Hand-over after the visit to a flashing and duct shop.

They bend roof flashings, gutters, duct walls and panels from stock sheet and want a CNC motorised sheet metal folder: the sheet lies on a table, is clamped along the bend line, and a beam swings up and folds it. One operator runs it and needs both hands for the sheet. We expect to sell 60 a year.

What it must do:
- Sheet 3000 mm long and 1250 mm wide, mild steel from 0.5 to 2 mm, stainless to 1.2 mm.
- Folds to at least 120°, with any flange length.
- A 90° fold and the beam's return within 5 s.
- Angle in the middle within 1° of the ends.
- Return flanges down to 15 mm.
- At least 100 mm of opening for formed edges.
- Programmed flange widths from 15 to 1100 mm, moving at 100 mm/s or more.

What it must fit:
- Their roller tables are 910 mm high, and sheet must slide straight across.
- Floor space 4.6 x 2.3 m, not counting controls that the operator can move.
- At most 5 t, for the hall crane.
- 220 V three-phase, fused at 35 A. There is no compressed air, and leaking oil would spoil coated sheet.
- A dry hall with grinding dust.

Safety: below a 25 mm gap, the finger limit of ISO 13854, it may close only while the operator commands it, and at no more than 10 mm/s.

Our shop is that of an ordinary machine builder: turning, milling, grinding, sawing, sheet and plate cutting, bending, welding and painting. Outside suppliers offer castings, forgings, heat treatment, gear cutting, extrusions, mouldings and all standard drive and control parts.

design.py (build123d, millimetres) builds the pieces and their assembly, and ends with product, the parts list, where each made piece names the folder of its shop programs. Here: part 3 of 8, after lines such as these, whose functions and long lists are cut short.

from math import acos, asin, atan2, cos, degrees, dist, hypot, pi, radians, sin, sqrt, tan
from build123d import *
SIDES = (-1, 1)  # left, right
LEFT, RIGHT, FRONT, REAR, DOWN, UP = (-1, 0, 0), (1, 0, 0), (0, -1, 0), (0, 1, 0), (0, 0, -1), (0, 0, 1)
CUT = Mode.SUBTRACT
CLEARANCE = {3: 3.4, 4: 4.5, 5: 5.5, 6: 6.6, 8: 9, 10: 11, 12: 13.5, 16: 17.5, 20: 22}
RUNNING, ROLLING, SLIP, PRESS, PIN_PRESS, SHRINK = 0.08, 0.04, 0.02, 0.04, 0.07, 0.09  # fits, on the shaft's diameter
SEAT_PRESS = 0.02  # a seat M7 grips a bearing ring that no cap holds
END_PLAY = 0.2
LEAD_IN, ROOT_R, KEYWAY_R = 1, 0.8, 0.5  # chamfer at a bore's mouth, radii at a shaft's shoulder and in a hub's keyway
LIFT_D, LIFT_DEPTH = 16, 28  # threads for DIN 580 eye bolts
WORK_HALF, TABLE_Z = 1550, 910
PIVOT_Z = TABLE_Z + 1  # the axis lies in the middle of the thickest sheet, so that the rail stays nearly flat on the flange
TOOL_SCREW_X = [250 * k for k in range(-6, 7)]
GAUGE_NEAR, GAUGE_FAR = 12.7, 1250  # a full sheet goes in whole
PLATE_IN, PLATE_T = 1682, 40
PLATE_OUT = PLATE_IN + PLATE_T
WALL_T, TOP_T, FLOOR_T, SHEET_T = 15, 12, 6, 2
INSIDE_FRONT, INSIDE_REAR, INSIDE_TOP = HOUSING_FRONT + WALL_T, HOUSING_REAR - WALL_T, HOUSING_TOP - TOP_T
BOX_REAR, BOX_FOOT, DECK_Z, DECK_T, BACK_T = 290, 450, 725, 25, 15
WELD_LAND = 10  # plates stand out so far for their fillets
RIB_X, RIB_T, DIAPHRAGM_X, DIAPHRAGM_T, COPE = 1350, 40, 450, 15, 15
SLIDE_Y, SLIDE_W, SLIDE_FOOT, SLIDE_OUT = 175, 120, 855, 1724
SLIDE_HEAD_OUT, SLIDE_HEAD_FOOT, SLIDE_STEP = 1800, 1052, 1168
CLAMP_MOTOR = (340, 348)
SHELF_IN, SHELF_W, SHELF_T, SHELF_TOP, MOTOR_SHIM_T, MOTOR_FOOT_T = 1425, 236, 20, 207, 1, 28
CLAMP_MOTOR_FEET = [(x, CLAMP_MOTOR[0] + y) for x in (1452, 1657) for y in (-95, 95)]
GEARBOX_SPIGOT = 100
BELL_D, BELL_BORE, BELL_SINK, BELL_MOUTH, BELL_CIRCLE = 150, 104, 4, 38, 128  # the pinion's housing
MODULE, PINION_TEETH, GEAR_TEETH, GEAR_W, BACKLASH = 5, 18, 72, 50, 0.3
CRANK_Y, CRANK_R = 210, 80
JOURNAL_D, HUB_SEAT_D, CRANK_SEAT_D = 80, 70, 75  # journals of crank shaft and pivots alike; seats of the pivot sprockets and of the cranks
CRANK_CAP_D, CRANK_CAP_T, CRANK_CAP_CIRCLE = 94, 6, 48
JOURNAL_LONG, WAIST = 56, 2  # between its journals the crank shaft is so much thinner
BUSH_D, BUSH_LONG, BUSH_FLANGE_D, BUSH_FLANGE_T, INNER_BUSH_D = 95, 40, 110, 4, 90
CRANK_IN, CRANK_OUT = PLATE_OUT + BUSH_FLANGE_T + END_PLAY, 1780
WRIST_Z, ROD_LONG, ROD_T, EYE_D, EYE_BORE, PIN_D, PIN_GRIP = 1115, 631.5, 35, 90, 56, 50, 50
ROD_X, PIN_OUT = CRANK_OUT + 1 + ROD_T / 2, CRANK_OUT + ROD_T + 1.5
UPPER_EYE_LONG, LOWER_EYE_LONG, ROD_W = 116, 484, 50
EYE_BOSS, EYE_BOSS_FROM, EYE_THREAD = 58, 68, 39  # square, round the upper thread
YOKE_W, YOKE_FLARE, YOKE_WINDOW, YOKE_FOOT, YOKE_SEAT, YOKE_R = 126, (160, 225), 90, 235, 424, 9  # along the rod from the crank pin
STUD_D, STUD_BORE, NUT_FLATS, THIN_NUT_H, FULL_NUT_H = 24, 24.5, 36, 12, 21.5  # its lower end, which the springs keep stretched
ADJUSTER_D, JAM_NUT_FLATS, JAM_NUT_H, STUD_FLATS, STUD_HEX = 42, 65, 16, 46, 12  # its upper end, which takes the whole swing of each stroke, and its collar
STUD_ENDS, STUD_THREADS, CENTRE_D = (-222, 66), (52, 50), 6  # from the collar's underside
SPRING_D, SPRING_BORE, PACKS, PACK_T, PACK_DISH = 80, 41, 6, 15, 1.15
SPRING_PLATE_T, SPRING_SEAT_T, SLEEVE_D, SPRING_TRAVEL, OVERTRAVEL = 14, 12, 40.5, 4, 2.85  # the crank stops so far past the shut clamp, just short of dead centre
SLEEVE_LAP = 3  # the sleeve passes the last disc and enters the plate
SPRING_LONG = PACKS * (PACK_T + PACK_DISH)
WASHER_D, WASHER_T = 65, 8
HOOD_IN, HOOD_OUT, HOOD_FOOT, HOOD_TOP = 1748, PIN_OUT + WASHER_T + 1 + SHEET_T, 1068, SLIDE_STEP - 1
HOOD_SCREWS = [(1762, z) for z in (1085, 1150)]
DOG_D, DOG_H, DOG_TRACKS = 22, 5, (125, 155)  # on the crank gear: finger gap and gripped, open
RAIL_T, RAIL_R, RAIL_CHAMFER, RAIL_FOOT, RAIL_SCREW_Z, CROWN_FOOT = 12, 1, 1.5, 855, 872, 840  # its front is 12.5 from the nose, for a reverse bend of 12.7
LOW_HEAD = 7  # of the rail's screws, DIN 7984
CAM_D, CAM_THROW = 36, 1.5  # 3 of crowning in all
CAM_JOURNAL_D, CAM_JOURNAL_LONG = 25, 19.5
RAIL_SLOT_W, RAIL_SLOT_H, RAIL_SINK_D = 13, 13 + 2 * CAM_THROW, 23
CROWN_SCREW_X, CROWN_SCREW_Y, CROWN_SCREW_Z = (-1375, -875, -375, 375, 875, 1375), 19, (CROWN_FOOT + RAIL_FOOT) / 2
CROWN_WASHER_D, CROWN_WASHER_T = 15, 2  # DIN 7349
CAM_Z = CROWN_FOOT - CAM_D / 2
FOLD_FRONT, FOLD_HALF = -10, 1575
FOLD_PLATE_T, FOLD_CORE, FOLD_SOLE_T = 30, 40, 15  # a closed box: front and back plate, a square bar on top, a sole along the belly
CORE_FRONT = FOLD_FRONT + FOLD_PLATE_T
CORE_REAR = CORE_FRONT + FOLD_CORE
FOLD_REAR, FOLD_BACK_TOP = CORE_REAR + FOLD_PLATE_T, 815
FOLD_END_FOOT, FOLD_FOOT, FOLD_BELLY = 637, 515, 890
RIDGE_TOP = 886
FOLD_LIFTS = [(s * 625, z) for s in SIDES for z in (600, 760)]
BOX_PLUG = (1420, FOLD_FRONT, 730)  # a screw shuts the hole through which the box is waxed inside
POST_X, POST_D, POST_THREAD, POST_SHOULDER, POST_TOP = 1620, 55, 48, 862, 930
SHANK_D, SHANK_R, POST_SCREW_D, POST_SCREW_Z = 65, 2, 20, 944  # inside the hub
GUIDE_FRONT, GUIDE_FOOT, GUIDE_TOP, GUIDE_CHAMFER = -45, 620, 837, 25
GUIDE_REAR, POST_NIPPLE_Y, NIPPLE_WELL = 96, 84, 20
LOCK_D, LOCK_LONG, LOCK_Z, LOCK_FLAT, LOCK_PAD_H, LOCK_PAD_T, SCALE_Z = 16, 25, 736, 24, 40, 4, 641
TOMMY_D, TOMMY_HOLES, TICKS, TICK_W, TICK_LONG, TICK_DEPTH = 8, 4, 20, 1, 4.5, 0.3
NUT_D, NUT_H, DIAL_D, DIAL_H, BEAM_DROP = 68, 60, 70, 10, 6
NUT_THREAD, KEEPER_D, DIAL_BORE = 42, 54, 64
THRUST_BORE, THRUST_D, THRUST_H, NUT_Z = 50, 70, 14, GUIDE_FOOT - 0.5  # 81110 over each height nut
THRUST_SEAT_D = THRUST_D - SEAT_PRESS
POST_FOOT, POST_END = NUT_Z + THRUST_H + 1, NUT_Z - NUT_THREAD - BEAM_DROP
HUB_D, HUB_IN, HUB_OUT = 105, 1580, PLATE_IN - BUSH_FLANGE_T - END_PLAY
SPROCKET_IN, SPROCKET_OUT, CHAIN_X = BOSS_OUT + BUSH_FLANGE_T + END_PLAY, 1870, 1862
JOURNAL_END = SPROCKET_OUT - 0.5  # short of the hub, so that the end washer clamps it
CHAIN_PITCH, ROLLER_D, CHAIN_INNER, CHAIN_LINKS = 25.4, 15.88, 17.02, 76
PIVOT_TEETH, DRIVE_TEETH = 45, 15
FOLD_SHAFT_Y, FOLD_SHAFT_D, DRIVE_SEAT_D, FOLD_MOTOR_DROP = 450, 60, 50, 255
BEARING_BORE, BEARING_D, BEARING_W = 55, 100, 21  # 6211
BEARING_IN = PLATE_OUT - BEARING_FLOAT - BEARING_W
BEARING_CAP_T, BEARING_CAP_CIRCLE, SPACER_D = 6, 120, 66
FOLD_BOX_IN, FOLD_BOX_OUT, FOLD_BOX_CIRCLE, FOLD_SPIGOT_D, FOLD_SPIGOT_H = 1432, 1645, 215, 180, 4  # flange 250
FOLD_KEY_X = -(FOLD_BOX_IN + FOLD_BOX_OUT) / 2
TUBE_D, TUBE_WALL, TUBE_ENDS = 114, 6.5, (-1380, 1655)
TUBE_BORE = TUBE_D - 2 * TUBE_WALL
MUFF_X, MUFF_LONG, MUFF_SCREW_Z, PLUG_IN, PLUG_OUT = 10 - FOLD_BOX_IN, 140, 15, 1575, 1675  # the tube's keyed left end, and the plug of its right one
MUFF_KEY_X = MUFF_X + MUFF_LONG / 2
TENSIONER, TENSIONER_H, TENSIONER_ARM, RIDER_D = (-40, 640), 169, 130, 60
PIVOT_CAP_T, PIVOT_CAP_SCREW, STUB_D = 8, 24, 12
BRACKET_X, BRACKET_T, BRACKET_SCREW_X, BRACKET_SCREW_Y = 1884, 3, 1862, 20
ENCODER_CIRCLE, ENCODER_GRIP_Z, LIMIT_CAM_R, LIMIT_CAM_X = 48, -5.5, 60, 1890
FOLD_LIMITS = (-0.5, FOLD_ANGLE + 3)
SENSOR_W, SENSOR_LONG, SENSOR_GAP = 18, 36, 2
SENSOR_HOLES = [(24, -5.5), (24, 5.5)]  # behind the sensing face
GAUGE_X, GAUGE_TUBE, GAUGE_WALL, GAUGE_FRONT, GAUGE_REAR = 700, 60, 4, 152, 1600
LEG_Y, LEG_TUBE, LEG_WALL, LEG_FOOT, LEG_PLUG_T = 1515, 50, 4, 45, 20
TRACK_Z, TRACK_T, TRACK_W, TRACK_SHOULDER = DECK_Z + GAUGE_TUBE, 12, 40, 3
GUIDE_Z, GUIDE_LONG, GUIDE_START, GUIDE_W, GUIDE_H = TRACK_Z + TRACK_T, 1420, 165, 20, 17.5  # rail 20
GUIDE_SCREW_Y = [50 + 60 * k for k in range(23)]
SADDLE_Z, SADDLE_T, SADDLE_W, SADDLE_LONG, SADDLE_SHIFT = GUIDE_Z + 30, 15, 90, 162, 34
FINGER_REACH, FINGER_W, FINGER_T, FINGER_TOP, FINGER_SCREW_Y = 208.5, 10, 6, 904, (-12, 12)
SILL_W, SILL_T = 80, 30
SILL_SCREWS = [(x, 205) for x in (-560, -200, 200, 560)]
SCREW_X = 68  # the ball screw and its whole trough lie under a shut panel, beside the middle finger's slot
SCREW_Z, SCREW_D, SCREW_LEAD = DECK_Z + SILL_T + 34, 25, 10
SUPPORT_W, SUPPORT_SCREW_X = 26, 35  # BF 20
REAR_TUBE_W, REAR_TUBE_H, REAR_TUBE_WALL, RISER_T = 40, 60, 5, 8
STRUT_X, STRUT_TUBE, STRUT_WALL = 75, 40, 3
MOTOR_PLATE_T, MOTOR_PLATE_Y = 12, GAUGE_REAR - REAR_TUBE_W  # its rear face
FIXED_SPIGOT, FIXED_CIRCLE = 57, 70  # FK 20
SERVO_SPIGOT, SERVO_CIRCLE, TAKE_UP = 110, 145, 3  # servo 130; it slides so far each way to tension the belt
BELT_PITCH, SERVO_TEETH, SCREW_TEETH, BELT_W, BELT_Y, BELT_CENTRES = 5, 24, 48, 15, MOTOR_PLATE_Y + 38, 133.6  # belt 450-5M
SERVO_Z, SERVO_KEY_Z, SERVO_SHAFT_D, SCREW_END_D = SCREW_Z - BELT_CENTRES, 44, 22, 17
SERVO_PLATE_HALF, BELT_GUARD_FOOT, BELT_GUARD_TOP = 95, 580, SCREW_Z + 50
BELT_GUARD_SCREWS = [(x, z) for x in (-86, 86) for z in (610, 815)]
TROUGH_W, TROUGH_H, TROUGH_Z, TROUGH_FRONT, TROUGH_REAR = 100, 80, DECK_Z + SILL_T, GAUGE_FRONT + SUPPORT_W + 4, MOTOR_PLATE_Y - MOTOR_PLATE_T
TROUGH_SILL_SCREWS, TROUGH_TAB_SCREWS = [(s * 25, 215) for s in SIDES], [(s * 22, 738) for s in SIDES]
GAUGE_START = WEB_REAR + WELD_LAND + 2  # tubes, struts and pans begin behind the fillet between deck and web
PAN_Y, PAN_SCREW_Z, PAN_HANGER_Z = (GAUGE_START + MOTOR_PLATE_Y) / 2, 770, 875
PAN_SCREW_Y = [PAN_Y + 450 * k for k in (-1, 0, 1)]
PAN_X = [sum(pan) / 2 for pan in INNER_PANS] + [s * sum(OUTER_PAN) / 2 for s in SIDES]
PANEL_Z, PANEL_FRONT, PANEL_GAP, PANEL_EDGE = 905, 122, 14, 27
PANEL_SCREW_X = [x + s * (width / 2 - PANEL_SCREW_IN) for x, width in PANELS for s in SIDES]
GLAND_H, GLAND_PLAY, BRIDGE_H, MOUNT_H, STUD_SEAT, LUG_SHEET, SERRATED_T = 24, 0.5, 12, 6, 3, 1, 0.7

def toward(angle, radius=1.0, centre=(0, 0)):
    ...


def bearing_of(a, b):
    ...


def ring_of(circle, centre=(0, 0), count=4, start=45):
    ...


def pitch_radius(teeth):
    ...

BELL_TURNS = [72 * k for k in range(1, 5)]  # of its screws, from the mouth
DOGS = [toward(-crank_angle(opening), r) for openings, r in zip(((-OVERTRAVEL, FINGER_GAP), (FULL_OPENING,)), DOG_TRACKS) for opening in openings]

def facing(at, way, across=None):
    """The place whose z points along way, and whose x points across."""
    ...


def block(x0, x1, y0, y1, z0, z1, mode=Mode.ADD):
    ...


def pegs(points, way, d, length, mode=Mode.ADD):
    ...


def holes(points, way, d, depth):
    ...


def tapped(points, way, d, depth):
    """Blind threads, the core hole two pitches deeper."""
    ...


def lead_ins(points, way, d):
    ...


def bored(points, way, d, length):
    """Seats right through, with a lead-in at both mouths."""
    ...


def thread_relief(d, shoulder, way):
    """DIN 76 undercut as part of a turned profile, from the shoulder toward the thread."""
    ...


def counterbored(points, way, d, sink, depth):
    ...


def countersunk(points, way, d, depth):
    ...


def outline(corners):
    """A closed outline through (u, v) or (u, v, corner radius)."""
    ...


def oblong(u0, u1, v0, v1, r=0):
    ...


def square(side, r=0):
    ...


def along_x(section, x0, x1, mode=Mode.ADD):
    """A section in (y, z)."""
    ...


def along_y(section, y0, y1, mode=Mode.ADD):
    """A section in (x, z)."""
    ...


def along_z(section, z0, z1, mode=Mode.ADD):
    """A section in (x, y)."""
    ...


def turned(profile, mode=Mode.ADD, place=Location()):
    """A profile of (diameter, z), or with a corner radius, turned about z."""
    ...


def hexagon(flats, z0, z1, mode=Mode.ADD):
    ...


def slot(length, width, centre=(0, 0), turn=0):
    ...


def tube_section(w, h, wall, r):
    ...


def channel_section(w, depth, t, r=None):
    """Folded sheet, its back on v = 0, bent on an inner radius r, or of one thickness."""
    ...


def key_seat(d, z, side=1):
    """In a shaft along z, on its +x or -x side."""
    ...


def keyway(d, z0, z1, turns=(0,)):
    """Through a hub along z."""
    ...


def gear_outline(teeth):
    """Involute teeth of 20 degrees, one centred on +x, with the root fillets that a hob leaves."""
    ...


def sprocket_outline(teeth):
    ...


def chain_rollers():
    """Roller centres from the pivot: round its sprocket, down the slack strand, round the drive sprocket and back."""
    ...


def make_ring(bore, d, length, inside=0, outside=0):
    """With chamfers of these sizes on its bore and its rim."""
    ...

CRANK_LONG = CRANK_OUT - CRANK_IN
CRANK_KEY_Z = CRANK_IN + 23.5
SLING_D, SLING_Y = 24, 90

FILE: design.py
CRANK_JOURNALS = [(RIB_X - JOURNAL_LONG / 2, RIB_X + JOURNAL_LONG / 2), (CRANK_IN - JOURNAL_LONG, CRANK_IN)]
GEARBOX_SHAFT, PINION_HUB_D = 80, 65  # shaft end 40 x 80
PINION_LONG = GEARBOX_SHAFT + 0.5  # to the end of its teeth
OUTBOARD_IN = CRANK_OUT + 2  # the pinion's own bearing
OUTBOARD_OUT = OUTBOARD_IN + BEARING_W
GEARBOX_NOSE = CRANK_OUT - PINION_LONG
CLAMP_INLET = (SHELF_IN - 75 - GEARBOX_NOSE, 140 + GLAND_H, 0)  # the mouth of the terminal box's gland
PINION_KEY_Z = GEARBOX_SHAFT / 2


def motor_body(d, fins, cowl, place):
    """A ribbed brake motor along z from its flange, with its fan cowl."""
    end, grille = fins + cowl, d / 2 - 36
    turned([(0, 0), (d, 0), (d, 14), (d - 26, 14), (d - 26, fins), (d + 6, fins), (d + 6, end, 24), (0, end)], place=place)
    with BuildSketch() as ribs:
        with PolarLocations(d / 2 - 9, 36):
            Rectangle(16, 4)
    extrude(place * Pos(0, 0, 14) * ribs.sketch, fins - 14)
    extrude([place * Pos(0, v, end - 6) * slot(2 * sqrt(grille**2 - v**2), 7).face() for v in range(-48, 49, 12)], 6, mode=CUT)


def terminal_box(inlet, side, deep):
    """On the motor's back, with a screwed lid and the cable's gland; inlet is the gland's mouth."""
    x, y, z = inlet
    lid = y - GLAND_H
    along_y(Pos(x, z) * square(side, 8), lid - deep, lid - 12)
    along_y(Pos(x, z) * square(side + 4, 10), lid - 12, lid)
    pegs([(u, lid, v) for u, v in ring_of(1.2 * side, (x, z))], REAR, 9, 3)
    pegs([inlet], FRONT, 22, GLAND_H)


def oil_plugs(points, way):
    """Drain and level plugs on their bosses."""
    pegs(points, way, 24, 2)
    for p in points:
        extrude(facing(p, way) * outline([toward(60 * k, 10) for k in range(6)]), 9)


def breather(at):
    turned([(0, 0), (22, 0), (22, 6), (10, 6), (10, 10), (18, 10), (18, 18, 3), (0, 18)], place=Location(at))


def lifting_eye(at):
    pegs([at], UP, 25, 8)
    with Locations(facing(Vector(at) + (0, 0, 21), RIGHT)):
        Torus(17.5, 5)


def make_clamp_gearmotor():
    """A foot-mounted helical unit with a centring spigot, from the shoulder of its output shaft."""
    foot, rear, front = SHELF_TOP + MOTOR_SHIM_T - CLAMP_MOTOR[1], SHELF_IN + 7 - GEARBOX_NOSE, PLATE_IN - 5 - GEARBOX_NOSE
    with BuildPart() as part:
        along_x(oblong(-115, 115, foot, foot + MOTOR_FOOT_T), rear, front)
        along_x(outline([(-76, foot + MOTOR_FOOT_T), (76, foot + MOTOR_FOOT_T), (76, 88, 45), (-76, 88, 45)]), rear, front)
        for x in (rear + 60, front - 70):
            along_x(outline([(-112, foot + MOTOR_FOOT_T), (112, foot + MOTOR_FOOT_T), (76, 10), (-76, 10)]), x, x + 10)
        pegs([(front, 0, 0)], RIGHT, GEARBOX_SPIGOT - SLIP, -front - 2)
        motor_body(190, 165, 140, facing((rear, 0, 0), LEFT))
        terminal_box(CLAMP_INLET, 104, 80)
        oil_plugs([(rear + 120, 76, z) for z in (foot + 45, 0)], REAR)
        breather((rear + 30, 15, 88))
        lifting_eye((rear + 90, 5, 88))
        holes([(0, 0, 0)], LEFT, 45.1, 100)
        holes([(x - GEARBOX_NOSE, y - CLAMP_MOTOR[0], foot) for x, y in CLAMP_MOTOR_FEET], UP, CLEARANCE[16], MOTOR_FOOT_T)
    return part.part


def make_clamp_gearmotor_shaft():  # keyed shaft 40
    with BuildPart() as part:
        turned([(0, -99.9), (45, -99.9), (45, 0), (40 - SLIP, 0), (40 - SLIP, GEARBOX_SHAFT - 1), (38, GEARBOX_SHAFT), (0, GEARBOX_SHAFT)])
        key_seat(40, PINION_KEY_Z)
        tapped([(0, 0, GEARBOX_SHAFT)], DOWN, 10, 22)
    return part.part


def make_clamp_pinion():
    """The gearmotor's shaft carries its inner end, and a 6211 its outer one."""
    face, shoulder, end, journal = PINION_LONG - GEAR_W, OUTBOARD_IN - GEARBOX_NOSE, OUTBOARD_OUT - GEARBOX_NOSE, BEARING_BORE + 0.01
    with BuildPart() as part:
        along_z(gear_outline(PINION_TEETH), face, PINION_LONG)
        turned([(0, 0), (PINION_HUB_D - 2, 0), (PINION_HUB_D, 1), (PINION_HUB_D, face, 2 * ROOT_R), (PINION_HUB_D + 6, face), (PINION_HUB_D + 6, face + 1), (0, face + 1)])
        turned([(0, face), (SPACER_D + 6, face), (SPACER_D + 6, PINION_LONG), (SPACER_D, PINION_LONG, ROOT_R), (SPACER_D, shoulder),
                (journal, shoulder, ROOT_R), (journal, end - 1), (journal - 2, end), (0, end)])  # shaft seat 6211
        bored([(0, 0, 0)], UP, 40, end)  # keyed hub 40
        keyway(40, 0, end)
    return part.part

def make_pinion_housing():
    """Centred in the side plate, it holds the pinion's outer bearing. Its mouth for the gear is toward +x; z = 0 is the plate's outer face."""
    d, bore, seat, top = BELL_D - SLIP, BEARING_D - SEAT_PRESS, OUTBOARD_IN - PLATE_OUT, OUTBOARD_OUT - PLATE_OUT
    with BuildPart() as part:
        turned([(BELL_BORE, -BELL_SINK), (d - 1, -BELL_SINK), (d, 0.5 - BELL_SINK), (d, top - 1), (d - 2, top), (bore + 2 * LEAD_IN, top), (bore, top - LEAD_IN),
                (bore, seat), (BELL_BORE, seat)])  # housing seat 6211
        block(BELL_MOUTH, d, -d, d, -BELL_SINK, seat, CUT)
        holes([(*toward(turn, BELL_CIRCLE / 2), top) for turn in BELL_TURNS], DOWN, CLEARANCE[10], top + BELL_SINK)
    return part.part


def crank_hub():
    """The boss that runs on the bush's flange, the keyed bore with its cap's recess, the pin's bore on +x, and two holes for a sling or a puller."""
    boss, face = BUSH_FLANGE_D - 6, CRANK_LONG - GEAR_W
    turned([(0, 0), (boss, 0), (boss, face, 2 * ROOT_R), (BUSH_FLANGE_D, face), (BUSH_FLANGE_D, face + 1), (0, face + 1)])
    bored([(0, 0, 0)], UP, CRANK_SEAT_D, CRANK_LONG)
    holes([(0, 0, CRANK_LONG)], DOWN, CRANK_CAP_D + 1, CRANK_CAP_T)
    keyway(CRANK_SEAT_D, 0, CRANK_LONG, (90, 270))
    holes([(CRANK_R, 0, 0)], UP, PIN_D, CRANK_LONG)
    lead_ins([(CRANK_R, 0, CRANK_LONG)], DOWN, PIN_D)
    holes([(0, s * SLING_Y, 0) for s in SIDES], UP, SLING_D, CRANK_LONG)


def make_crank_gear():
    with BuildPart() as part:
        along_z(gear_outline(GEAR_TEETH), CRANK_LONG - GEAR_W, CRANK_LONG)
        crank_hub()
        tapped([(*p, CRANK_LONG - GEAR_W) for p in DOGS], UP, 6, 13)
    return part.part


def make_crank_dog():
    """Its edge meets a sensor in the side plate some degrees early, and the controller stops the motor a set time later."""
    with BuildPart() as part:
        turned([(0, 0), (DOG_D, 0), (DOG_D, DOG_H - 0.5), (DOG_D - 1, DOG_H), (0, DOG_H)])
        countersunk([(0, 0, DOG_H)], DOWN, 6, DOG_H)
    return part.part


def make_crank_disc():
    with BuildPart() as part:
        pegs([(0, 0, CRANK_LONG)], DOWN, 260, GEAR_W)
        chamfer(part.edges().filter_by(GeomType.CIRCLE), 2)
        crank_hub()
    return part.part


def make_crank_cap():
    """Sunk in the crank's face, under the rod, it holds the crank against the shaft's shoulder."""
    with BuildPart() as part:
        pegs([(0, 0, 0)], UP, CRANK_CAP_D, CRANK_CAP_T)
        countersunk([(*p, CRANK_CAP_T) for p in ring_of(CRANK_CAP_CIRCLE)], DOWN, 8, CRANK_CAP_T)
    return part.part


def waist(d, z0, z1):
    """Part of the crank shaft's profile: the thinner length between two seats."""
    return [(d, z0), (round(d) - WAIST, z0 + 2 * WAIST), (round(d) - WAIST, z1 - 2 * WAIST), (d, z1)]


def make_crank_shaft():
    end, journal, seat = CRANK_OUT - CRANK_CAP_T - END_PLAY, JOURNAL_D - RUNNING, CRANK_SEAT_D + SHRINK
    (inner_in, inner_out), (outer_in, _) = CRANK_JOURNALS
    half = [*waist(journal, inner_out, outer_in), (journal, CRANK_IN - 0.3), (journal - 0.6, CRANK_IN), (seat, CRANK_IN, ROOT_R), (seat, end - 1), (seat - 1, end), (0, end)]
    with BuildPart() as part:
        turned([(p[0], -p[1], *p[2:]) for p in reversed(half)] + waist(journal, -inner_in, inner_in) + half)
        for s in SIDES:
            for side in SIDES:
                key_seat(CRANK_SEAT_D, s * CRANK_KEY_Z, side)
            tapped([(0, 0, s * end)], (0, 0, -s), LIFT_D, LIFT_DEPTH)  # also to draw the crank on
            tapped([(*p, s * end) for p in ring_of(CRANK_CAP_CIRCLE)], (0, 0, -s), 8, 21)
    return part.part


def make_rod_pin():
    end = PIN_OUT - CRANK_OUT
    with BuildPart() as part:
        turned([(0, -PIN_GRIP), (PIN_D - 1.5, -PIN_GRIP), (PIN_D + PIN_PRESS, 2 - PIN_GRIP), (PIN_D + PIN_PRESS, -1), (PIN_D - RUNNING, 0), (PIN_D - RUNNING, end - 1), (PIN_D - 2, end), (0, end)])
        tapped([(0, 0, end)], DOWN, 10, 22)
    return part.part


def rod_outline(half, wide=ROD_W):
    """The eye, and along +x a shank through these corners and their mirror images."""
    with BuildSketch() as shape:
        Circle(EYE_D / 2)
        add(outline([(0, wide / 2), *half, *[(p[0], -p[1], *p[2:]) for p in reversed(half)], (0, -wide / 2)]))
        fillet(shape.vertices().filter_by_position(Axis.X, 1, EYE_D / 2), 30)
    return shape.sketch


def yoke_outline():
    return rod_outline([(YOKE_FLARE[0], ROD_W / 2, 60), (YOKE_FLARE[1], YOKE_W / 2, 60), (LOWER_EYE_LONG, YOKE_W / 2, 20)])


def yoke_window(stock=0):
    return oblong(YOKE_FOOT + stock, YOKE_SEAT - stock, stock - YOKE_WINDOW / 2, YOKE_WINDOW / 2 - stock, YOKE_R)


def upper_eye_outline():
    return Rot(0, 0, 90) * rod_outline([(UPPER_EYE_LONG, EYE_BOSS / 2)], EYE_BOSS)


def make_upper_rod_eye():
    """Screwed along the stud, it sets the blades parallel. Its thread lies along z."""
    with BuildPart() as part:
        along_y(upper_eye_outline(), -ROD_T / 2, ROD_T / 2)
        along_z(square(EYE_BOSS), EYE_BOSS_FROM, UPPER_EYE_LONG)
        bored([(0, -ROD_T / 2, 0)], REAR, EYE_BORE, ROD_T)
        tapped([(0, 0, UPPER_EYE_LONG)], DOWN, ADJUSTER_D, EYE_THREAD)
    return part.part


def make_lower_rod_eye():
    """Its yoke pulls the stud down through the springs, so that one crank angle grips any sheet."""
    with BuildPart() as part:
        along_z(yoke_outline(), -ROD_T / 2, ROD_T / 2)
        bored([(0, 0, -ROD_T / 2)], UP, EYE_BORE, ROD_T)
        along_z(yoke_window(), -ROD_T / 2, ROD_T / 2, CUT)
        holes([(LOWER_EYE_LONG, 0, 0)], LEFT, STUD_BORE, LOWER_EYE_LONG - YOKE_SEAT)
        lead_ins([(LOWER_EYE_LONG, 0, 0)], LEFT, STUD_BORE)
    return part.part


def make_rod_stud():
    """M24x2 below, M42x2 above. The springs hold its collar down on the yoke, which lifts the beam by it."""
    low, high = STUD_ENDS
    with BuildPart() as part:
        turned([(0, low + CENTRE_D * sin(pi / 3)), (CENTRE_D, low), (STUD_D - 3, low), (STUD_D, low + 1.5), (STUD_D, 0, ROOT_R), (STUD_FLATS - 2, 0), (STUD_FLATS - 2, STUD_HEX),
                *thread_relief(ADJUSTER_D, STUD_HEX, 1), (ADJUSTER_D, high - 1.5), (ADJUSTER_D - 3, high), (0, high)])
        hexagon(STUD_FLATS, 0, STUD_HEX)
    return part.part


def make_disc_springs():
    """The packs meet by turns at their bores and at their rims; both ends bear with the rim."""
    high, land = PACK_T + PACK_DISH, 2
    with BuildPart() as part:
        for k in range(PACKS):
            foot, way = (k * high, 1) if k % 2 == 0 else ((k + 1) * high, -1)
            turned([(d, foot + way * z) for d, z in ((SPRING_BORE, PACK_DISH), (SPRING_D - land, 0), (SPRING_D, 0), (SPRING_D, PACK_T), (SPRING_BORE + land, high), (SPRING_BORE, high))])
    return part.part


def make_spring_plate():
    """The sleeve slides in its recess. Its chamfer clears the corners of the yoke's window."""
    t, floor = SPRING_PLATE_T, SLEEVE_LAP + SPRING_TRAVEL
    with BuildPart() as part:
        turned([(STUD_BORE, floor), (SPRING_BORE, floor, ROOT_R), (SPRING_BORE, 0), (SPRING_D, 0), (SPRING_D, t - 4), (SPRING_D - 8, t), (STUD_BORE, t)])
    return part.part


def make_spring_seat():
    """Its sleeve guides every disc, and meets the floor of the plate's recess before they lie flat."""
    d, top = SLEEVE_D, SPRING_LONG + SLEEVE_LAP
    with BuildPart() as part:
        turned([(STUD_BORE, -SPRING_SEAT_T), (SPRING_D - 8, -SPRING_SEAT_T), (SPRING_D, 4 - SPRING_SEAT_T), (SPRING_D, 0), (d, 0, ROOT_R), (d, top - 1), (d - 2, top), (STUD_BORE, top)])
    return part.part


def make_rod_hood():
    """It rides on the slide and fills the notch in the housing's top round the rod's eye. The origin is the middle of its upper outer edge."""
    t, half, lip = SHEET_T, SLIDE_W / 2 + SHEET_T, SLIDE_HEAD_OUT - 5 - HOOD_OUT
    with BuildPart() as part:
        along_z(Rot(0, 0, 90) * channel_section(2 * half, HOOD_OUT - HOOD_IN, t), HOOD_FOOT - HOOD_TOP, -2 * t - 1)
        along_y(outline([(0, -3 * t), (0, 0, 2 * t), (lip, 0), (lip, -t), (-t, -t, t), (-t, -3 * t)]), 3 * t - half, half - 3 * t)
        holes([(x - HOOD_OUT, -half, z - HOOD_TOP) for x, z in HOOD_SCREWS], REAR, CLEARANCE[4], 2 * half)
    return part.part


def end_washer(d):
    with BuildPart() as part:
        turned([(0, 0), (d, 0), (d, WASHER_T - 1), (d - 2, WASHER_T), (0, WASHER_T)])
        countersunk([(0, 0, WASHER_T)], DOWN, 10, WASHER_T)
    return part.part


def make_shaft_washer():
    return end_washer(WASHER_D)


# ---------------------------------------------------------------- Folding beam

TOP_BEVEL = [(CORE_FRONT + 8, GUIDE_TOP), (CORE_FRONT, GUIDE_TOP - 8)]
CAM_POCKET = CAM_D + 5
BESIDE_PAD = [(-1, LOCK_Z - GUIDE_FOOT - LOCK_PAD_H / 2), (LOCK_Z - GUIDE_FOOT + LOCK_PAD_H / 2, GUIDE_TOP - GUIDE_FOOT + 1)]  # of the lock screw, on the post guide
LOCK_GROOVE = (LOCK_Z - GUIDE_TOP - BEAM_DROP - LOCK_D / 2, LOCK_Z - GUIDE_TOP + LOCK_D / 2 + 0.25)  # round the post, for the lock screw and the grease


def belly(over=0):
    """The beam's lower edge from left to right, or a line so far over it."""
    return [(-FOLD_HALF, FOLD_END_FOOT + over), *[(s * FOLD_BELLY, FOLD_FOOT + over, 400) for s in SIDES], (FOLD_HALF, FOLD_END_FOOT + over)]


def folding_beam_outline():
    half = [(FOLD_HALF, GUIDE_TOP), (WORK_HALF, GUIDE_TOP), (WORK_HALF, RIDGE_TOP)]
    return outline(belly() + half + [(-x, z) for x, z in reversed(half)])


def make_folding_beam_plate():
    with BuildPart() as part:
        along_y(folding_beam_outline(), FOLD_FRONT, CORE_FRONT)
        block(-WORK_HALF, WORK_HALF, FOLD_FRONT, 0, GUIDE_TOP, RIDGE_TOP, CUT)  # the rail's seat
        along_y(Sketch() + [slot(2 * CAM_POCKET, CAM_POCKET, (x, CAM_Z + CAM_POCKET / 2), 90) for x in TOOL_SCREW_X], FOLD_FRONT, 0, CUT)
        holes([(x, 0, RAIL_SCREW_Z) for x in TOOL_SCREW_X], REAR, 12, CORE_FRONT)
        holes([(x, 0, CAM_Z) for x in TOOL_SCREW_X], REAR, CAM_JOURNAL_D, CORE_FRONT)
        lead_ins([(x, 0, CAM_Z) for x in TOOL_SCREW_X], REAR, CAM_JOURNAL_D)
        holes([(x, 0, CROWN_SCREW_Z) for x in CROWN_SCREW_X], REAR, 5.5 + 2 * CAM_THROW, CORE_FRONT)
        holes([(x, CROWN_SCREW_Y - CROWN_WASHER_T, CROWN_SCREW_Z) for x in CROWN_SCREW_X], REAR, CROWN_WASHER_D + 2 * CAM_THROW + 1, CORE_FRONT)
        holes([BOX_PLUG], REAR, 6, FOLD_PLATE_T)
    return part.part


def make_folding_beam_top():
    """It takes the cams' screws. Its seam with the front plate lies in a bevel, flush under the crowning strip's washers."""
    foot = GUIDE_TOP - FOLD_CORE
    with BuildPart() as part:
        along_x(outline([(CORE_FRONT, foot), (CORE_REAR, foot), (CORE_REAR, GUIDE_TOP), *TOP_BEVEL]), -FOLD_HALF, FOLD_HALF)
        tapped([(x, CORE_FRONT, CAM_Z) for x in TOOL_SCREW_X], REAR, 8, 18)
    return part.part


def make_folding_beam_sole():
    with BuildPart() as part:
        along_y(outline(belly(WELD_LAND) + belly(WELD_LAND + FOLD_SOLE_T)[::-1]), CORE_FRONT, CORE_REAR)
    return part.part


def make_folding_beam_back():
    with BuildPart() as part:
        along_y(outline([*belly(), (FOLD_HALF, FOLD_BACK_TOP), (-FOLD_HALF, FOLD_BACK_TOP)]), CORE_REAR, FOLD_REAR)
        holes([(x, FOLD_REAR, z) for x, z in FOLD_LIFTS], FRONT, LIFT_D, FOLD_PLATE_T)  # they also vent the box
    return part.part


def make_post_guide():
    half, front, c = POST_X - FOLD_HALF, GUIDE_FRONT - LOCK_PAD_T, GUIDE_CHAMFER + LOCK_PAD_T
    with BuildPart() as part:
        along_z(outline([(-half, GUIDE_REAR), (-half, front + c), (c - half, front), (half - c, front), (half, front + c), (half, GUIDE_REAR)]), 0, GUIDE_TOP - GUIDE_FOOT)
        for low, high in BESIDE_PAD:
            block(-half, half, front, GUIDE_FRONT, low, high, CUT)
        seat, top = NUT_Z + THRUST_H - GUIDE_FOOT, GUIDE_TOP - GUIDE_FOOT
        turned([(0, 0), (THRUST_SEAT_D, 0), (THRUST_SEAT_D, seat), (POST_D, seat), (POST_D, top - SHANK_R), (POST_D + 2 * SHANK_R, top), (0, top)], CUT)  # housing seat 81110
        holes([(0, POST_NIPPLE_Y, LOCK_Z - GUIDE_FOOT)], FRONT, 8, 10)  # for a sunk grease nipple
        holes([(0, POST_NIPPLE_Y, LOCK_Z - GUIDE_FOOT)], FRONT, 6.8, POST_NIPPLE_Y)
        holes([(0, POST_NIPPLE_Y, LOCK_Z - GUIDE_FOOT)], REAR, NIPPLE_WELL, GUIDE_REAR)
        holes([(0, front, LOCK_Z - GUIDE_FOOT)], REAR, LOCK_D, -front)
        tapped([(0, GUIDE_FRONT, SCALE_Z - GUIDE_FOOT)], REAR, 4, 9)
    return part.part


def make_index_plate():
    """The mark that the height nut's dial is read against."""
    with BuildPart() as part:
        along_z(oblong(-13, 13, -10, 10, 1.5), 0, 1)
        holes([(0, 0, 0)], UP, CLEARANCE[4], 1)
        block(-0.25, 0.25, -10, -5, 0.7, 1, CUT)
    return part.part


def make_folding_rail():
    foot, screws = RAIL_FOOT - TABLE_Z, RAIL_SCREW_Z - TABLE_Z
    with BuildPart() as part:
        along_x(outline([(0, 0), (-RAIL_T, 0, RAIL_R), (-RAIL_T, foot + RAIL_CHAMFER), (RAIL_CHAMFER - RAIL_T, foot), (0, foot)]), -WORK_HALF, WORK_HALF)
        along_y(Sketch() + [slot(RAIL_SLOT_H, RAIL_SLOT_W, (x, screws), 90) for x in TOOL_SCREW_X], -RAIL_T, 0, CUT)  # upright, for the crowning
        holes([(x, -RAIL_T, screws) for x in TOOL_SCREW_X], REAR, RAIL_SINK_D, LOW_HEAD)
    return part.part


def make_crowning_strip():
    with BuildPart() as part:
        block(-WORK_HALF, WORK_HALF, -RAIL_T, 0, 0, RAIL_FOOT - CROWN_FOOT)
        tapped([(x, 0, CROWN_SCREW_Z - CROWN_FOOT) for x in CROWN_SCREW_X], FRONT, 5, 7.5)
    return part.part


def make_crowning_cam():
    """Turned with a pin spanner, it lifts the rail by up to its throw, too little to be turned back by the load. Its journal bears in the beam; the screw only locks it."""
    d = CAM_JOURNAL_D - ROLLING
    with BuildPart() as part:
        pegs([(CAM_THROW, 0, 0)], UP, CAM_D, -FOLD_FRONT)
        turned([(0, 1), (d + 4, 1), (d + 4, 0), (d, 0, ROOT_R), (d, LEAD_IN - CAM_JOURNAL_LONG), (d - 2 * LEAD_IN, -CAM_JOURNAL_LONG), (0, -CAM_JOURNAL_LONG)])
        countersunk([(0, 0, -FOLD_FRONT)], DOWN, 8, CAM_JOURNAL_LONG - FOLD_FRONT)
        holes([(CAM_THROW, s * 13.5, -FOLD_FRONT) for s in SIDES], DOWN, 4, 5)
    return part.part


def tommy_holes(z, depth):
    for turn in range(0, 360, 360 // TOMMY_HOLES):
        turned([(0, 0), (TOMMY_D, 0), (TOMMY_D, depth), (0, depth + 0.3 * TOMMY_D)], CUT, facing((*toward(turn, NUT_D / 2), z), (*toward(turn + 180), 0), UP))


def make_beam_post():
    """Its plain shank is shrunk into the pivot's hub and takes the fold's torque; a screw draws it against the bore's floor. z = 0 is the shank's shoulder."""
    foot, top, shank_d = POST_FOOT - GUIDE_TOP, POST_TOP - GUIDE_TOP, SHANK_D + PIN_PRESS
    end, d, (low, high) = POST_END - GUIDE_TOP, POST_D - 0.05, LOCK_GROOVE
    with BuildPart() as part:
        turned([(0, end), (POST_THREAD - 3, end), (POST_THREAD, end + 1.5), *thread_relief(POST_THREAD, foot, -1)[::-1], (d - 2, foot), (d, foot + 1),
                (d, low), (2 * LOCK_FLAT, low), (2 * LOCK_FLAT, high), (d, high), (d, 0, SHANK_R), (shank_d, 0), (shank_d, top - 2), (SHANK_D - 2, top), (0, top)])
        tapped([(0, 0, end)], UP, 10, 22)
        tapped([(0, 0, top)], DOWN, POST_SCREW_D, 36)
    return part.part


def make_height_nut():
    """Turned with a pin spanner DIN 1810 B, under a thrust bearing. One turn lowers the beam 2 mm; a tick of its dial is 0.1."""
    with BuildPart() as part:
        turned([(POST_THREAD, 0), (DIAL_BORE - 1, 0), (DIAL_BORE + 2 * PRESS, -1), (DIAL_BORE + 2 * PRESS, -DIAL_H), (NUT_D, -DIAL_H), (NUT_D, 4 - NUT_H), (NUT_D - 8, -NUT_H),
                (KEEPER_D + 1, -NUT_H), (KEEPER_D + 1, -NUT_THREAD), (POST_THREAD, -NUT_THREAD)])
        tommy_holes(11 - NUT_H, 8)
    return part.part


def make_dial_ring():
    foot = END_PLAY - DIAL_H
    with BuildPart() as part:
        turned([(DIAL_BORE, 0), (DIAL_D, 0), (DIAL_D, foot), (DIAL_BORE + 2 * LEAD_IN, foot), (DIAL_BORE, foot + LEAD_IN)])
        with PolarLocations((DIAL_D + TICK_W) / 2 - TICK_DEPTH, TICKS):
            Cylinder(TICK_W / 2, 2 * TICK_LONG, mode=CUT)
    return part.part


def make_nut_keeper():
    """On the post's end, it stops the height nut at the beam's lowest setting."""
    return end_washer(KEEPER_D)


# ---------------------------------------------------------------- Fold drive

SPROCKET_LONG = SPROCKET_OUT - SPROCKET_IN
SPROCKET_FACES = [CHAIN_X - SPROCKET_IN + s * 8 for s in SIDES]
FOLD_INLET = (PLATE_IN - FOLD_BOX_IN + 138, 155 + GLAND_H, -FOLD_MOTOR_DROP)  # the mouth of the terminal box's gland
SPROCKET_KEY_X = (SPROCKET_IN + SPROCKET_OUT) / 2


def journal_blank():
    hub, journal, end = HUB_OUT - HUB_IN, SPROCKET_IN - HUB_IN, JOURNAL_END - HUB_IN
    d, seat = JOURNAL_D - ROLLING, HUB_SEAT_D - SLIP
    with BuildPart() as part:
        turned([(0, 0), (HUB_D - 4, 0), (HUB_D, 2), (HUB_D, hub), (d, hub, 2 * ROOT_R), (d, journal - 1), (d - 2, journal), (seat, journal, ROOT_R), (seat, end - 1), (seat - 2, end), (0, end)])
    return part.part


def make_pivot_journal():
    """Along z from its hub's inner face; the beam post enters from -x."""
    post = POST_X - HUB_IN
    with BuildPart() as part:
        add(journal_blank())
        block(-HUB_D, POST_SHOULDER - PIVOT_Z, -HUB_D / 2, HUB_D / 2, 0, 2 * post, CUT)
        holes([(POST_TOP - PIVOT_Z, 0, post)], LEFT, SHANK_D, HUB_D)
        counterbored([(HUB_D / 2, 0, post)], LEFT, POST_SCREW_D, PIVOT_Z + HUB_D / 2 - POST_SCREW_Z, HUB_D / 2)
        for s in SIDES:
            key_seat(HUB_SEAT_D, SPROCKET_KEY_X - HUB_IN, s)
        tapped([(0, s * PIVOT_CAP_SCREW, JOURNAL_END - HUB_IN) for s in SIDES], DOWN, 8, 20)
    return part.part


def make_thrust_washer():
    """It takes the pivot's end thrust and shuts the bearing's grease in; its chamfer clears the journal's root."""
    bore = JOURNAL_D + 0.1
    with BuildPart() as part:
        turned([(bore, 0), (BUSH_FLANGE_D, 0), (BUSH_FLANGE_D, BUSH_FLANGE_T), (bore + 4, BUSH_FLANGE_T), (bore, BUSH_FLANGE_T - 2)])
    return part.part


def sprocket(teeth, hub, bore, keys):
    """The teeth taper toward their tips, to lead the chain on."""
    (low, high), pitch = SPROCKET_FACES, 2 * round(pitch_radius(teeth))
    turned([(0, 0), (hub - 2, 0), (hub, 1), (hub, low, 2), (pitch, low), (pitch + 14, low + 1.5), (pitch + 14, high - 1.5), (pitch, high), (0, high)])
    along_z(sprocket_outline(teeth), 0, SPROCKET_LONG, Mode.INTERSECT)
    bored([(0, 0, 0)], UP, bore, SPROCKET_LONG)
    keyway(bore, 0, SPROCKET_LONG, keys)


def make_pivot_sprocket():
    with BuildPart() as part:
        sprocket(PIVOT_TEETH, 120, HUB_SEAT_D, (0, 180))
        holes([(*p, 0) for p in ring_of(230, count=6, start=30)], UP, 40, SPROCKET_LONG)
    return part.part


def make_drive_sprocket():
    with BuildPart() as part:
        sprocket(DRIVE_TEETH, 85, DRIVE_SEAT_D, (0,))
    return part.part


def make_chain():
    rollers, inner, plate, pin = chain_rollers(), CHAIN_INNER / 2, 3.5, 17
    links = [Location(((a[0] + b[0]) / 2, (a[1] + b[1]) / 2), bearing_of(a, b)) for a, b in zip(rollers, rollers[1:] + rollers[:1])]
    leaf = slot(CHAIN_PITCH + 21, 21).face()
    with BuildPart() as part:
        pegs([(*p, -pin) for p in rollers], UP, ROLLER_D, 2 * pin)
        extrude([link * Pos(0, 0, s * (inner + plate / 2 + k % 2 * (plate + 0.2)) - plate / 2) * leaf for k, link in enumerate(links) for s in SIDES], plate, dir=UP)
    return part.part


def make_chain_tensioner():
    """A rubber-sprung arm on a foot; its rider presses the rollers of the slack strand."""
    middle = CHAIN_X - PLATE_OUT
    with BuildPart() as part:
        turned([(0, 0), (78, 0), (78, 12), (56, 12), (56, TENSIONER_H - 8), (0, TENSIONER_H - 8)])
        along_z(slot(TENSIONER_ARM + 44, 44, (TENSIONER_ARM / 2, 0)), TENSIONER_H - 8, TENSIONER_H)
        pegs([(TENSIONER_ARM, 0, middle)], UP, 20, TENSIONER_H - middle)
        pegs([(TENSIONER_ARM, 0, middle - 8)], UP, RIDER_D, 16)
        holes([(0, 0, 0)], UP, CLEARANCE[12], TENSIONER_H)
    return part.part


def sprocket_end():
    """Part of a turned profile, from the bearing's shoulder outward. The end washer clamps sprocket, spacer and bearing against that shoulder."""
    journal, seat, step, end = BEARING_BORE + 0.01, DRIVE_SEAT_D - SLIP, SPROCKET_IN - 2, JOURNAL_END
    return [(journal, BEARING_IN, ROOT_R), (journal, BEARING_IN + BEARING_W), (BEARING_BORE - 0.1, BEARING_IN + BEARING_W + 1),  # shaft seat 6211
            (BEARING_BORE - 0.1, step - 1), (BEARING_BORE - 2, step), (seat, step, ROOT_R), (seat, end - 1), (seat - 2, end), (0, end)]


def make_fold_shaft():
    """It passes through the gearmotor into the torque tube's socket. Drawn out to the left, it frees the gearmotor."""
    d, tip = FOLD_SHAFT_D - SLIP, MUFF_X + MUFF_LONG
    with BuildPart() as part:
        turned([(p[0], -p[1], *p[2:]) for p in reversed(sprocket_end())] + [(d, -BEARING_IN), (d, tip - 2), (d - 2, tip), (0, tip)])
        for x in (FOLD_KEY_X, MUFF_KEY_X):
            key_seat(FOLD_SHAFT_D, x)  # keyed shaft 60
        key_seat(DRIVE_SEAT_D, -SPROCKET_KEY_X)
        tapped([(0, 0, -JOURNAL_END)], UP, 10, 22)
    return part.part


def make_torque_tube():
    """Stiff enough for both chains to pull alike. Its ends are welded in with their keyways in line."""
    return make_ring(TUBE_BORE, TUBE_D, TUBE_ENDS[1] - TUBE_ENDS[0])


def make_tube_socket():  # keyed hub 60
    with BuildPart() as part:
        add(make_ring(FOLD_SHAFT_D, TUBE_BORE, MUFF_LONG, LEAD_IN, LEAD_IN))
        keyway(FOLD_SHAFT_D, 0, MUFF_LONG)
        holes([(0, 0, MUFF_SCREW_Z)], LEFT, 10, TUBE_BORE)
    return part.part


def make_tube_journal():
    with BuildPart() as part:
        turned([(0, PLUG_IN), (TUBE_BORE - 2, PLUG_IN), (TUBE_BORE, PLUG_IN + 1), (TUBE_BORE, PLUG_OUT - 1), (TUBE_BORE - 2, PLUG_OUT), (SPACER_D, PLUG_OUT, 5), (SPACER_D, BEARING_IN), *sprocket_end()])
        key_seat(DRIVE_SEAT_D, SPROCKET_KEY_X)
        tapped([(0, 0, JOURNAL_END)], DOWN, 10, 22)
    return part.part


def make_shaft_spacer():
    return make_ring(BEARING_BORE + 0.1, SPACER_D, SPROCKET_IN - BEARING_IN - BEARING_W, 0.5, 0.5)


def make_bearing_cap():
    with BuildPart() as part:
        turned([(76, 0), (140, 0), (140, BEARING_CAP_T - 1), (138, BEARING_CAP_T), (SPACER_D + 1, BEARING_CAP_T), (SPACER_D + 1, 2), (76, 2)])
        countersunk([(*p, BEARING_CAP_T) for p in ring_of(BEARING_CAP_CIRCLE)], DOWN, 6, BEARING_CAP_T)
    return part.part


def make_fold_gearmotor():
    """A parallel-shaft unit with a hollow output, from the middle of its flange; the motor hangs below."""
    near, far, foot = PLATE_IN - FOLD_BOX_OUT, PLATE_IN - FOLD_BOX_IN, -FOLD_MOTOR_DROP - 111
    with BuildPart() as part:
        along_x(outline([(-118, foot, 100), (118, foot, 100), (125, 125, 40), (-125, 125, 40)]), near, far)
        chamfer(part.faces().sort_by(Axis.X)[-1].edges(), 10)
        turned([(0, 0), (250, 0), (250, 28), (170, 28), (170, near), (0, near)], place=facing((0, 0, 0), RIGHT))
        pegs([(0, 0, 0)], LEFT, FOLD_SPIGOT_D - SLIP, FOLD_SPIGOT_H)
        turned([(0, 0), (200, 0), (168, 16), (168, 42), (0, 42)], place=facing((far, 0, -FOLD_MOTOR_DROP), RIGHT))
        motor_body(200, 193, 168, facing((far + 42, 0, -FOLD_MOTOR_DROP), RIGHT))
        terminal_box(FOLD_INLET, 112, 90)
        oil_plugs([(far, 85, z) for z in (-130, 40)], RIGHT)
        breather((far - 40, 50, 125))
        lifting_eye((far - 40, 0, 125))
        holes([(far, 0, 0)], LEFT, 85.1, far + FOLD_SPIGOT_H)
        holes([(near + 20, 0, 0)], RIGHT, 100.1, far - near - 40)
        holes([(0, *p) for p in ring_of(FOLD_BOX_CIRCLE)], RIGHT, 16, 28)
    return part.part

def make_fold_gearmotor_hub():  # keyed hub 60
    long = FOLD_BOX_OUT - FOLD_BOX_IN
    with BuildPart() as part:
        turned([(FOLD_SHAFT_D, 0), (85, 0), (85, 20.1), (100, 20.1), (100, long - 20.1), (85, long - 20.1), (85, long), (FOLD_SHAFT_D, long)])
        keyway(FOLD_SHAFT_D, 0, long)
    return part.part


def make_pivot_cap():
    """It keeps the sprocket on, and its stub turns the encoder or the limit cam."""
    with BuildPart() as part:
        turned([(0, 0), (90, 0), (90, PIVOT_CAP_T), (STUB_D - SLIP, PIVOT_CAP_T), (STUB_D - SLIP, 41), (STUB_D - 2, 42), (0, 42)])
        countersunk([(0, s * PIVOT_CAP_SCREW, PIVOT_CAP_T) for s in SIDES], DOWN, 8, PIVOT_CAP_T)
    return part.part


def make_sensor_bracket():
    """It hangs from the housing's top; the origin is on the pivot's axis."""
    t, top, lip = BRACKET_T, INSIDE_TOP - PIVOT_Z, BRACKET_SCREW_X - BRACKET_X
    with BuildPart() as part:
        along_y(outline([(0, -36), (t, -36), (t, top, 2 * t + 1), (lip - 12, top), (lip - 12, top - t), (0, top - t, t + 1)]), -35, 35)
        holes([(lip, s * BRACKET_SCREW_Y, top) for s in SIDES], DOWN, CLEARANCE[6], t)
        holes([(0, 0, 0)], RIGHT, 24, t)
        holes([(0, *p) for p in ring_of(ENCODER_CIRCLE, count=3, start=90)], RIGHT, CLEARANCE[3], t)
        holes([(0, v, LIMIT_CAM_R + SENSOR_GAP + u) for u, v in SENSOR_HOLES], RIGHT, 3, t)
    return part.part


def make_fold_encoder():
    with BuildPart() as part:
        turned([(20.1, 0), (58, 0), (58, 36, 3), (0, 36), (0, 28), (20.1, 28)])
        holes([(*p, 0) for p in ring_of(ENCODER_CIRCLE, count=3, start=0)], UP, 3, 8)
    return part.part


def make_fold_encoder_hub():
    with BuildPart() as part:
        turned([(STUB_D, -8.5), (20, -8.5), (20, 27.9), (STUB_D, 27.9)])
        holes([(0, 0, ENCODER_GRIP_Z)], LEFT, 3, 10)
    return part.part


def make_limit_cam():
    """Its land faces the sensor all through the fold; the circuit opens just past either end, before the beam meets its buffers or the clamp."""
    with BuildPart() as part:
        pegs([(0, 0, 0)], UP, 2 * LIMIT_CAM_R, 12)
        along_z(outline([(0, 0), *[toward(a, 2 * LIMIT_CAM_R) for a in (FOLD_LIMITS[1], 210, 280, 360 + FOLD_LIMITS[0])]]), 0, 12, CUT)
        pegs([(0, 0, 0)], UP, 32, 12)
        holes([(0, 0, 0)], UP, STUB_D, 12)
        holes([(0, 0, 6)], FRONT, 5, 16)
    return part.part


# ---------------------------------------------------------------- Back gauge and table

GAUGE_SENSOR_Y = [y + FINGER_REACH + SADDLE_SHIFT + s * (SADDLE_LONG / 2 + 1) for s, y in zip(SIDES, (GAUGE_NEAR, GAUGE_FAR))]  # the saddle's ends trip them 1 past the range
GAUGE_SENSOR_X = GAUGE_X - GAUGE_TUBE / 2 - 5
SCREW_FRONT, SCREW_REAR = GAUGE_FRONT + SUPPORT_W, MOTOR_PLATE_Y - 28  # shoulders of the ball screw
PULLEY_W = BELT_W + 7
SILL_CHAMFER = [(GAUGE_FRONT, WELD_LAND), (GAUGE_START, 0)]
SERVO_SLOTS = [(SERVO_SPIGOT + 0.5, (0, SERVO_Z)), *[(CLEARANCE[8], p) for p in ring_of(SERVO_CIRCLE, (0, SERVO_Z))]]
SERVO_SOCKETS, PLUG_THREAD = {23: (92, 0, -150), 17: (82, 0, -194)}, 10  # M23 for power, M17 for the encoder
PLUG_SIZES = {23: (28, 64), 17: (21, 52)}


def make_gauge_tube():
    with BuildPart() as part:
        along_y(tube_section(GAUGE_TUBE, GAUGE_TUBE, GAUGE_WALL, 2 * GAUGE_WALL), GAUGE_START, GAUGE_REAR)
        for s in SIDES:
            holes([(s * GAUGE_TUBE / 2, y, PAN_SCREW_Z - DECK_Z - GAUGE_TUBE / 2) for y in PAN_SCREW_Y], (-s, 0, 0), 4, GAUGE_WALL)
    return part.part


def make_gauge_strut():
    """It leads the ball screw's thrust from the servo plate straight to the sill."""
    with BuildPart() as part:
        along_y(tube_section(STRUT_TUBE, STRUT_TUBE, STRUT_WALL, 2 * STRUT_WALL), GAUGE_START, MOTOR_PLATE_Y - MOTOR_PLATE_T)
        for s in SIDES:  # either side can lie outward
            holes([(s * STRUT_TUBE / 2, y, PAN_SCREW_Z - TROUGH_Z - STRUT_TUBE / 2) for y in PAN_SCREW_Y], (-s, 0, 0), 4, STRUT_WALL)
    return part.part


def make_gauge_track():  # rail bed 20
    with BuildPart() as part:
        block(-TRACK_W / 2, TRACK_W / 2, 0, GUIDE_LONG, 0, TRACK_T)
        block(-TRACK_W / 2, -GUIDE_W / 2, 0, GUIDE_LONG, TRACK_T, TRACK_T + TRACK_SHOULDER)  # the rail's datum edge
        holes([(0, y, 0) for y in GUIDE_SCREW_Y], UP, 5, TRACK_T)
    return part.part


def make_gauge_sill():
    """The frame's front member; it lies on the lower beam's deck, chamfered over the fillet along the web."""
    half = GAUGE_X - GAUGE_TUBE / 2
    with BuildPart() as part:
        along_x(outline([*SILL_CHAMFER, (GAUGE_FRONT + SILL_W, 0), (GAUGE_FRONT + SILL_W, SILL_T), (GAUGE_FRONT, SILL_T)]), -half, half)
        holes([(*p, 0) for p in SILL_SCREWS], UP, CLEARANCE[12], SILL_T)
        holes([(SCREW_X + s * SUPPORT_SCREW_X, GAUGE_FRONT + SUPPORT_W / 2, 0) for s in SIDES], UP, 8, SILL_T)  # BF 20 base
        tapped([(SCREW_X + x, y, SILL_T) for x, y in TROUGH_SILL_SCREWS], DOWN, 5, 11)
    return part.part


def make_table_rear_tube():
    with BuildPart() as part:
        along_x(tube_section(REAR_TUBE_W, REAR_TUBE_H, REAR_TUBE_WALL, 2 * REAR_TUBE_WALL), -WORK_HALF, WORK_HALF)
        holes([(x, 0, REAR_TUBE_H / 2) for x in PANEL_SCREW_X], DOWN, 5, REAR_TUBE_WALL)
        holes([(x, -REAR_TUBE_W / 2, PAN_HANGER_Z - PANEL_Z + REAR_TUBE_H / 2) for x in PAN_X], REAR, 4, REAR_TUBE_WALL)
    return part.part


def make_gauge_riser():
    with BuildPart() as part:
        block(-40, 40, 0, RISER_T, DECK_Z - 8, PANEL_Z - 8)
    return part.part


def make_servo_plate():
    with BuildPart() as part:
        along_y(outline([(-SERVO_PLATE_HALF, BELT_GUARD_FOOT - 2, 8), (SERVO_PLATE_HALF, BELT_GUARD_FOOT - 2, 8), (SERVO_PLATE_HALF, PANEL_Z - 32), (-SERVO_PLATE_HALF, PANEL_Z - 32)]), -MOTOR_PLATE_T, 0)
        holes([(0, 0, SCREW_Z)], FRONT, FIXED_SPIGOT, MOTOR_PLATE_T)  # FK 20 mount
        holes([(x, 0, z) for x, z in ring_of(FIXED_CIRCLE, (0, SCREW_Z))], FRONT, 6, MOTOR_PLATE_T)
        for wide, centre in SERVO_SLOTS:
            along_y(slot(wide + 2 * TAKE_UP, wide, centre, 90), -MOTOR_PLATE_T, 0, CUT)
        holes([(x, 0, z) for x, z in BELT_GUARD_SCREWS + TROUGH_TAB_SCREWS], FRONT, 5, MOTOR_PLATE_T)
    return part.part


def make_gauge_leg():
    with BuildPart() as part:
        along_z(tube_section(LEG_TUBE, LEG_TUBE, LEG_WALL, 2 * LEG_WALL), LEG_FOOT + LEG_PLUG_T, DECK_Z)
    return part.part


def make_leg_plug():
    with BuildPart() as part:
        along_z(square(LEG_TUBE, 2 * LEG_WALL), 0, LEG_PLUG_T)
        holes([(0, 0, 0)], UP, 16, LEG_PLUG_T)
    return part.part


def make_levelling_foot():  # foot M16
    with BuildPart() as part:
        turned([(0, 0), (58, 0), (58, 7), (30, 17), (16, 17), (16, 84), (14, 85), (0, 85)])
        hexagon(17, 17, 25)
    return part.part
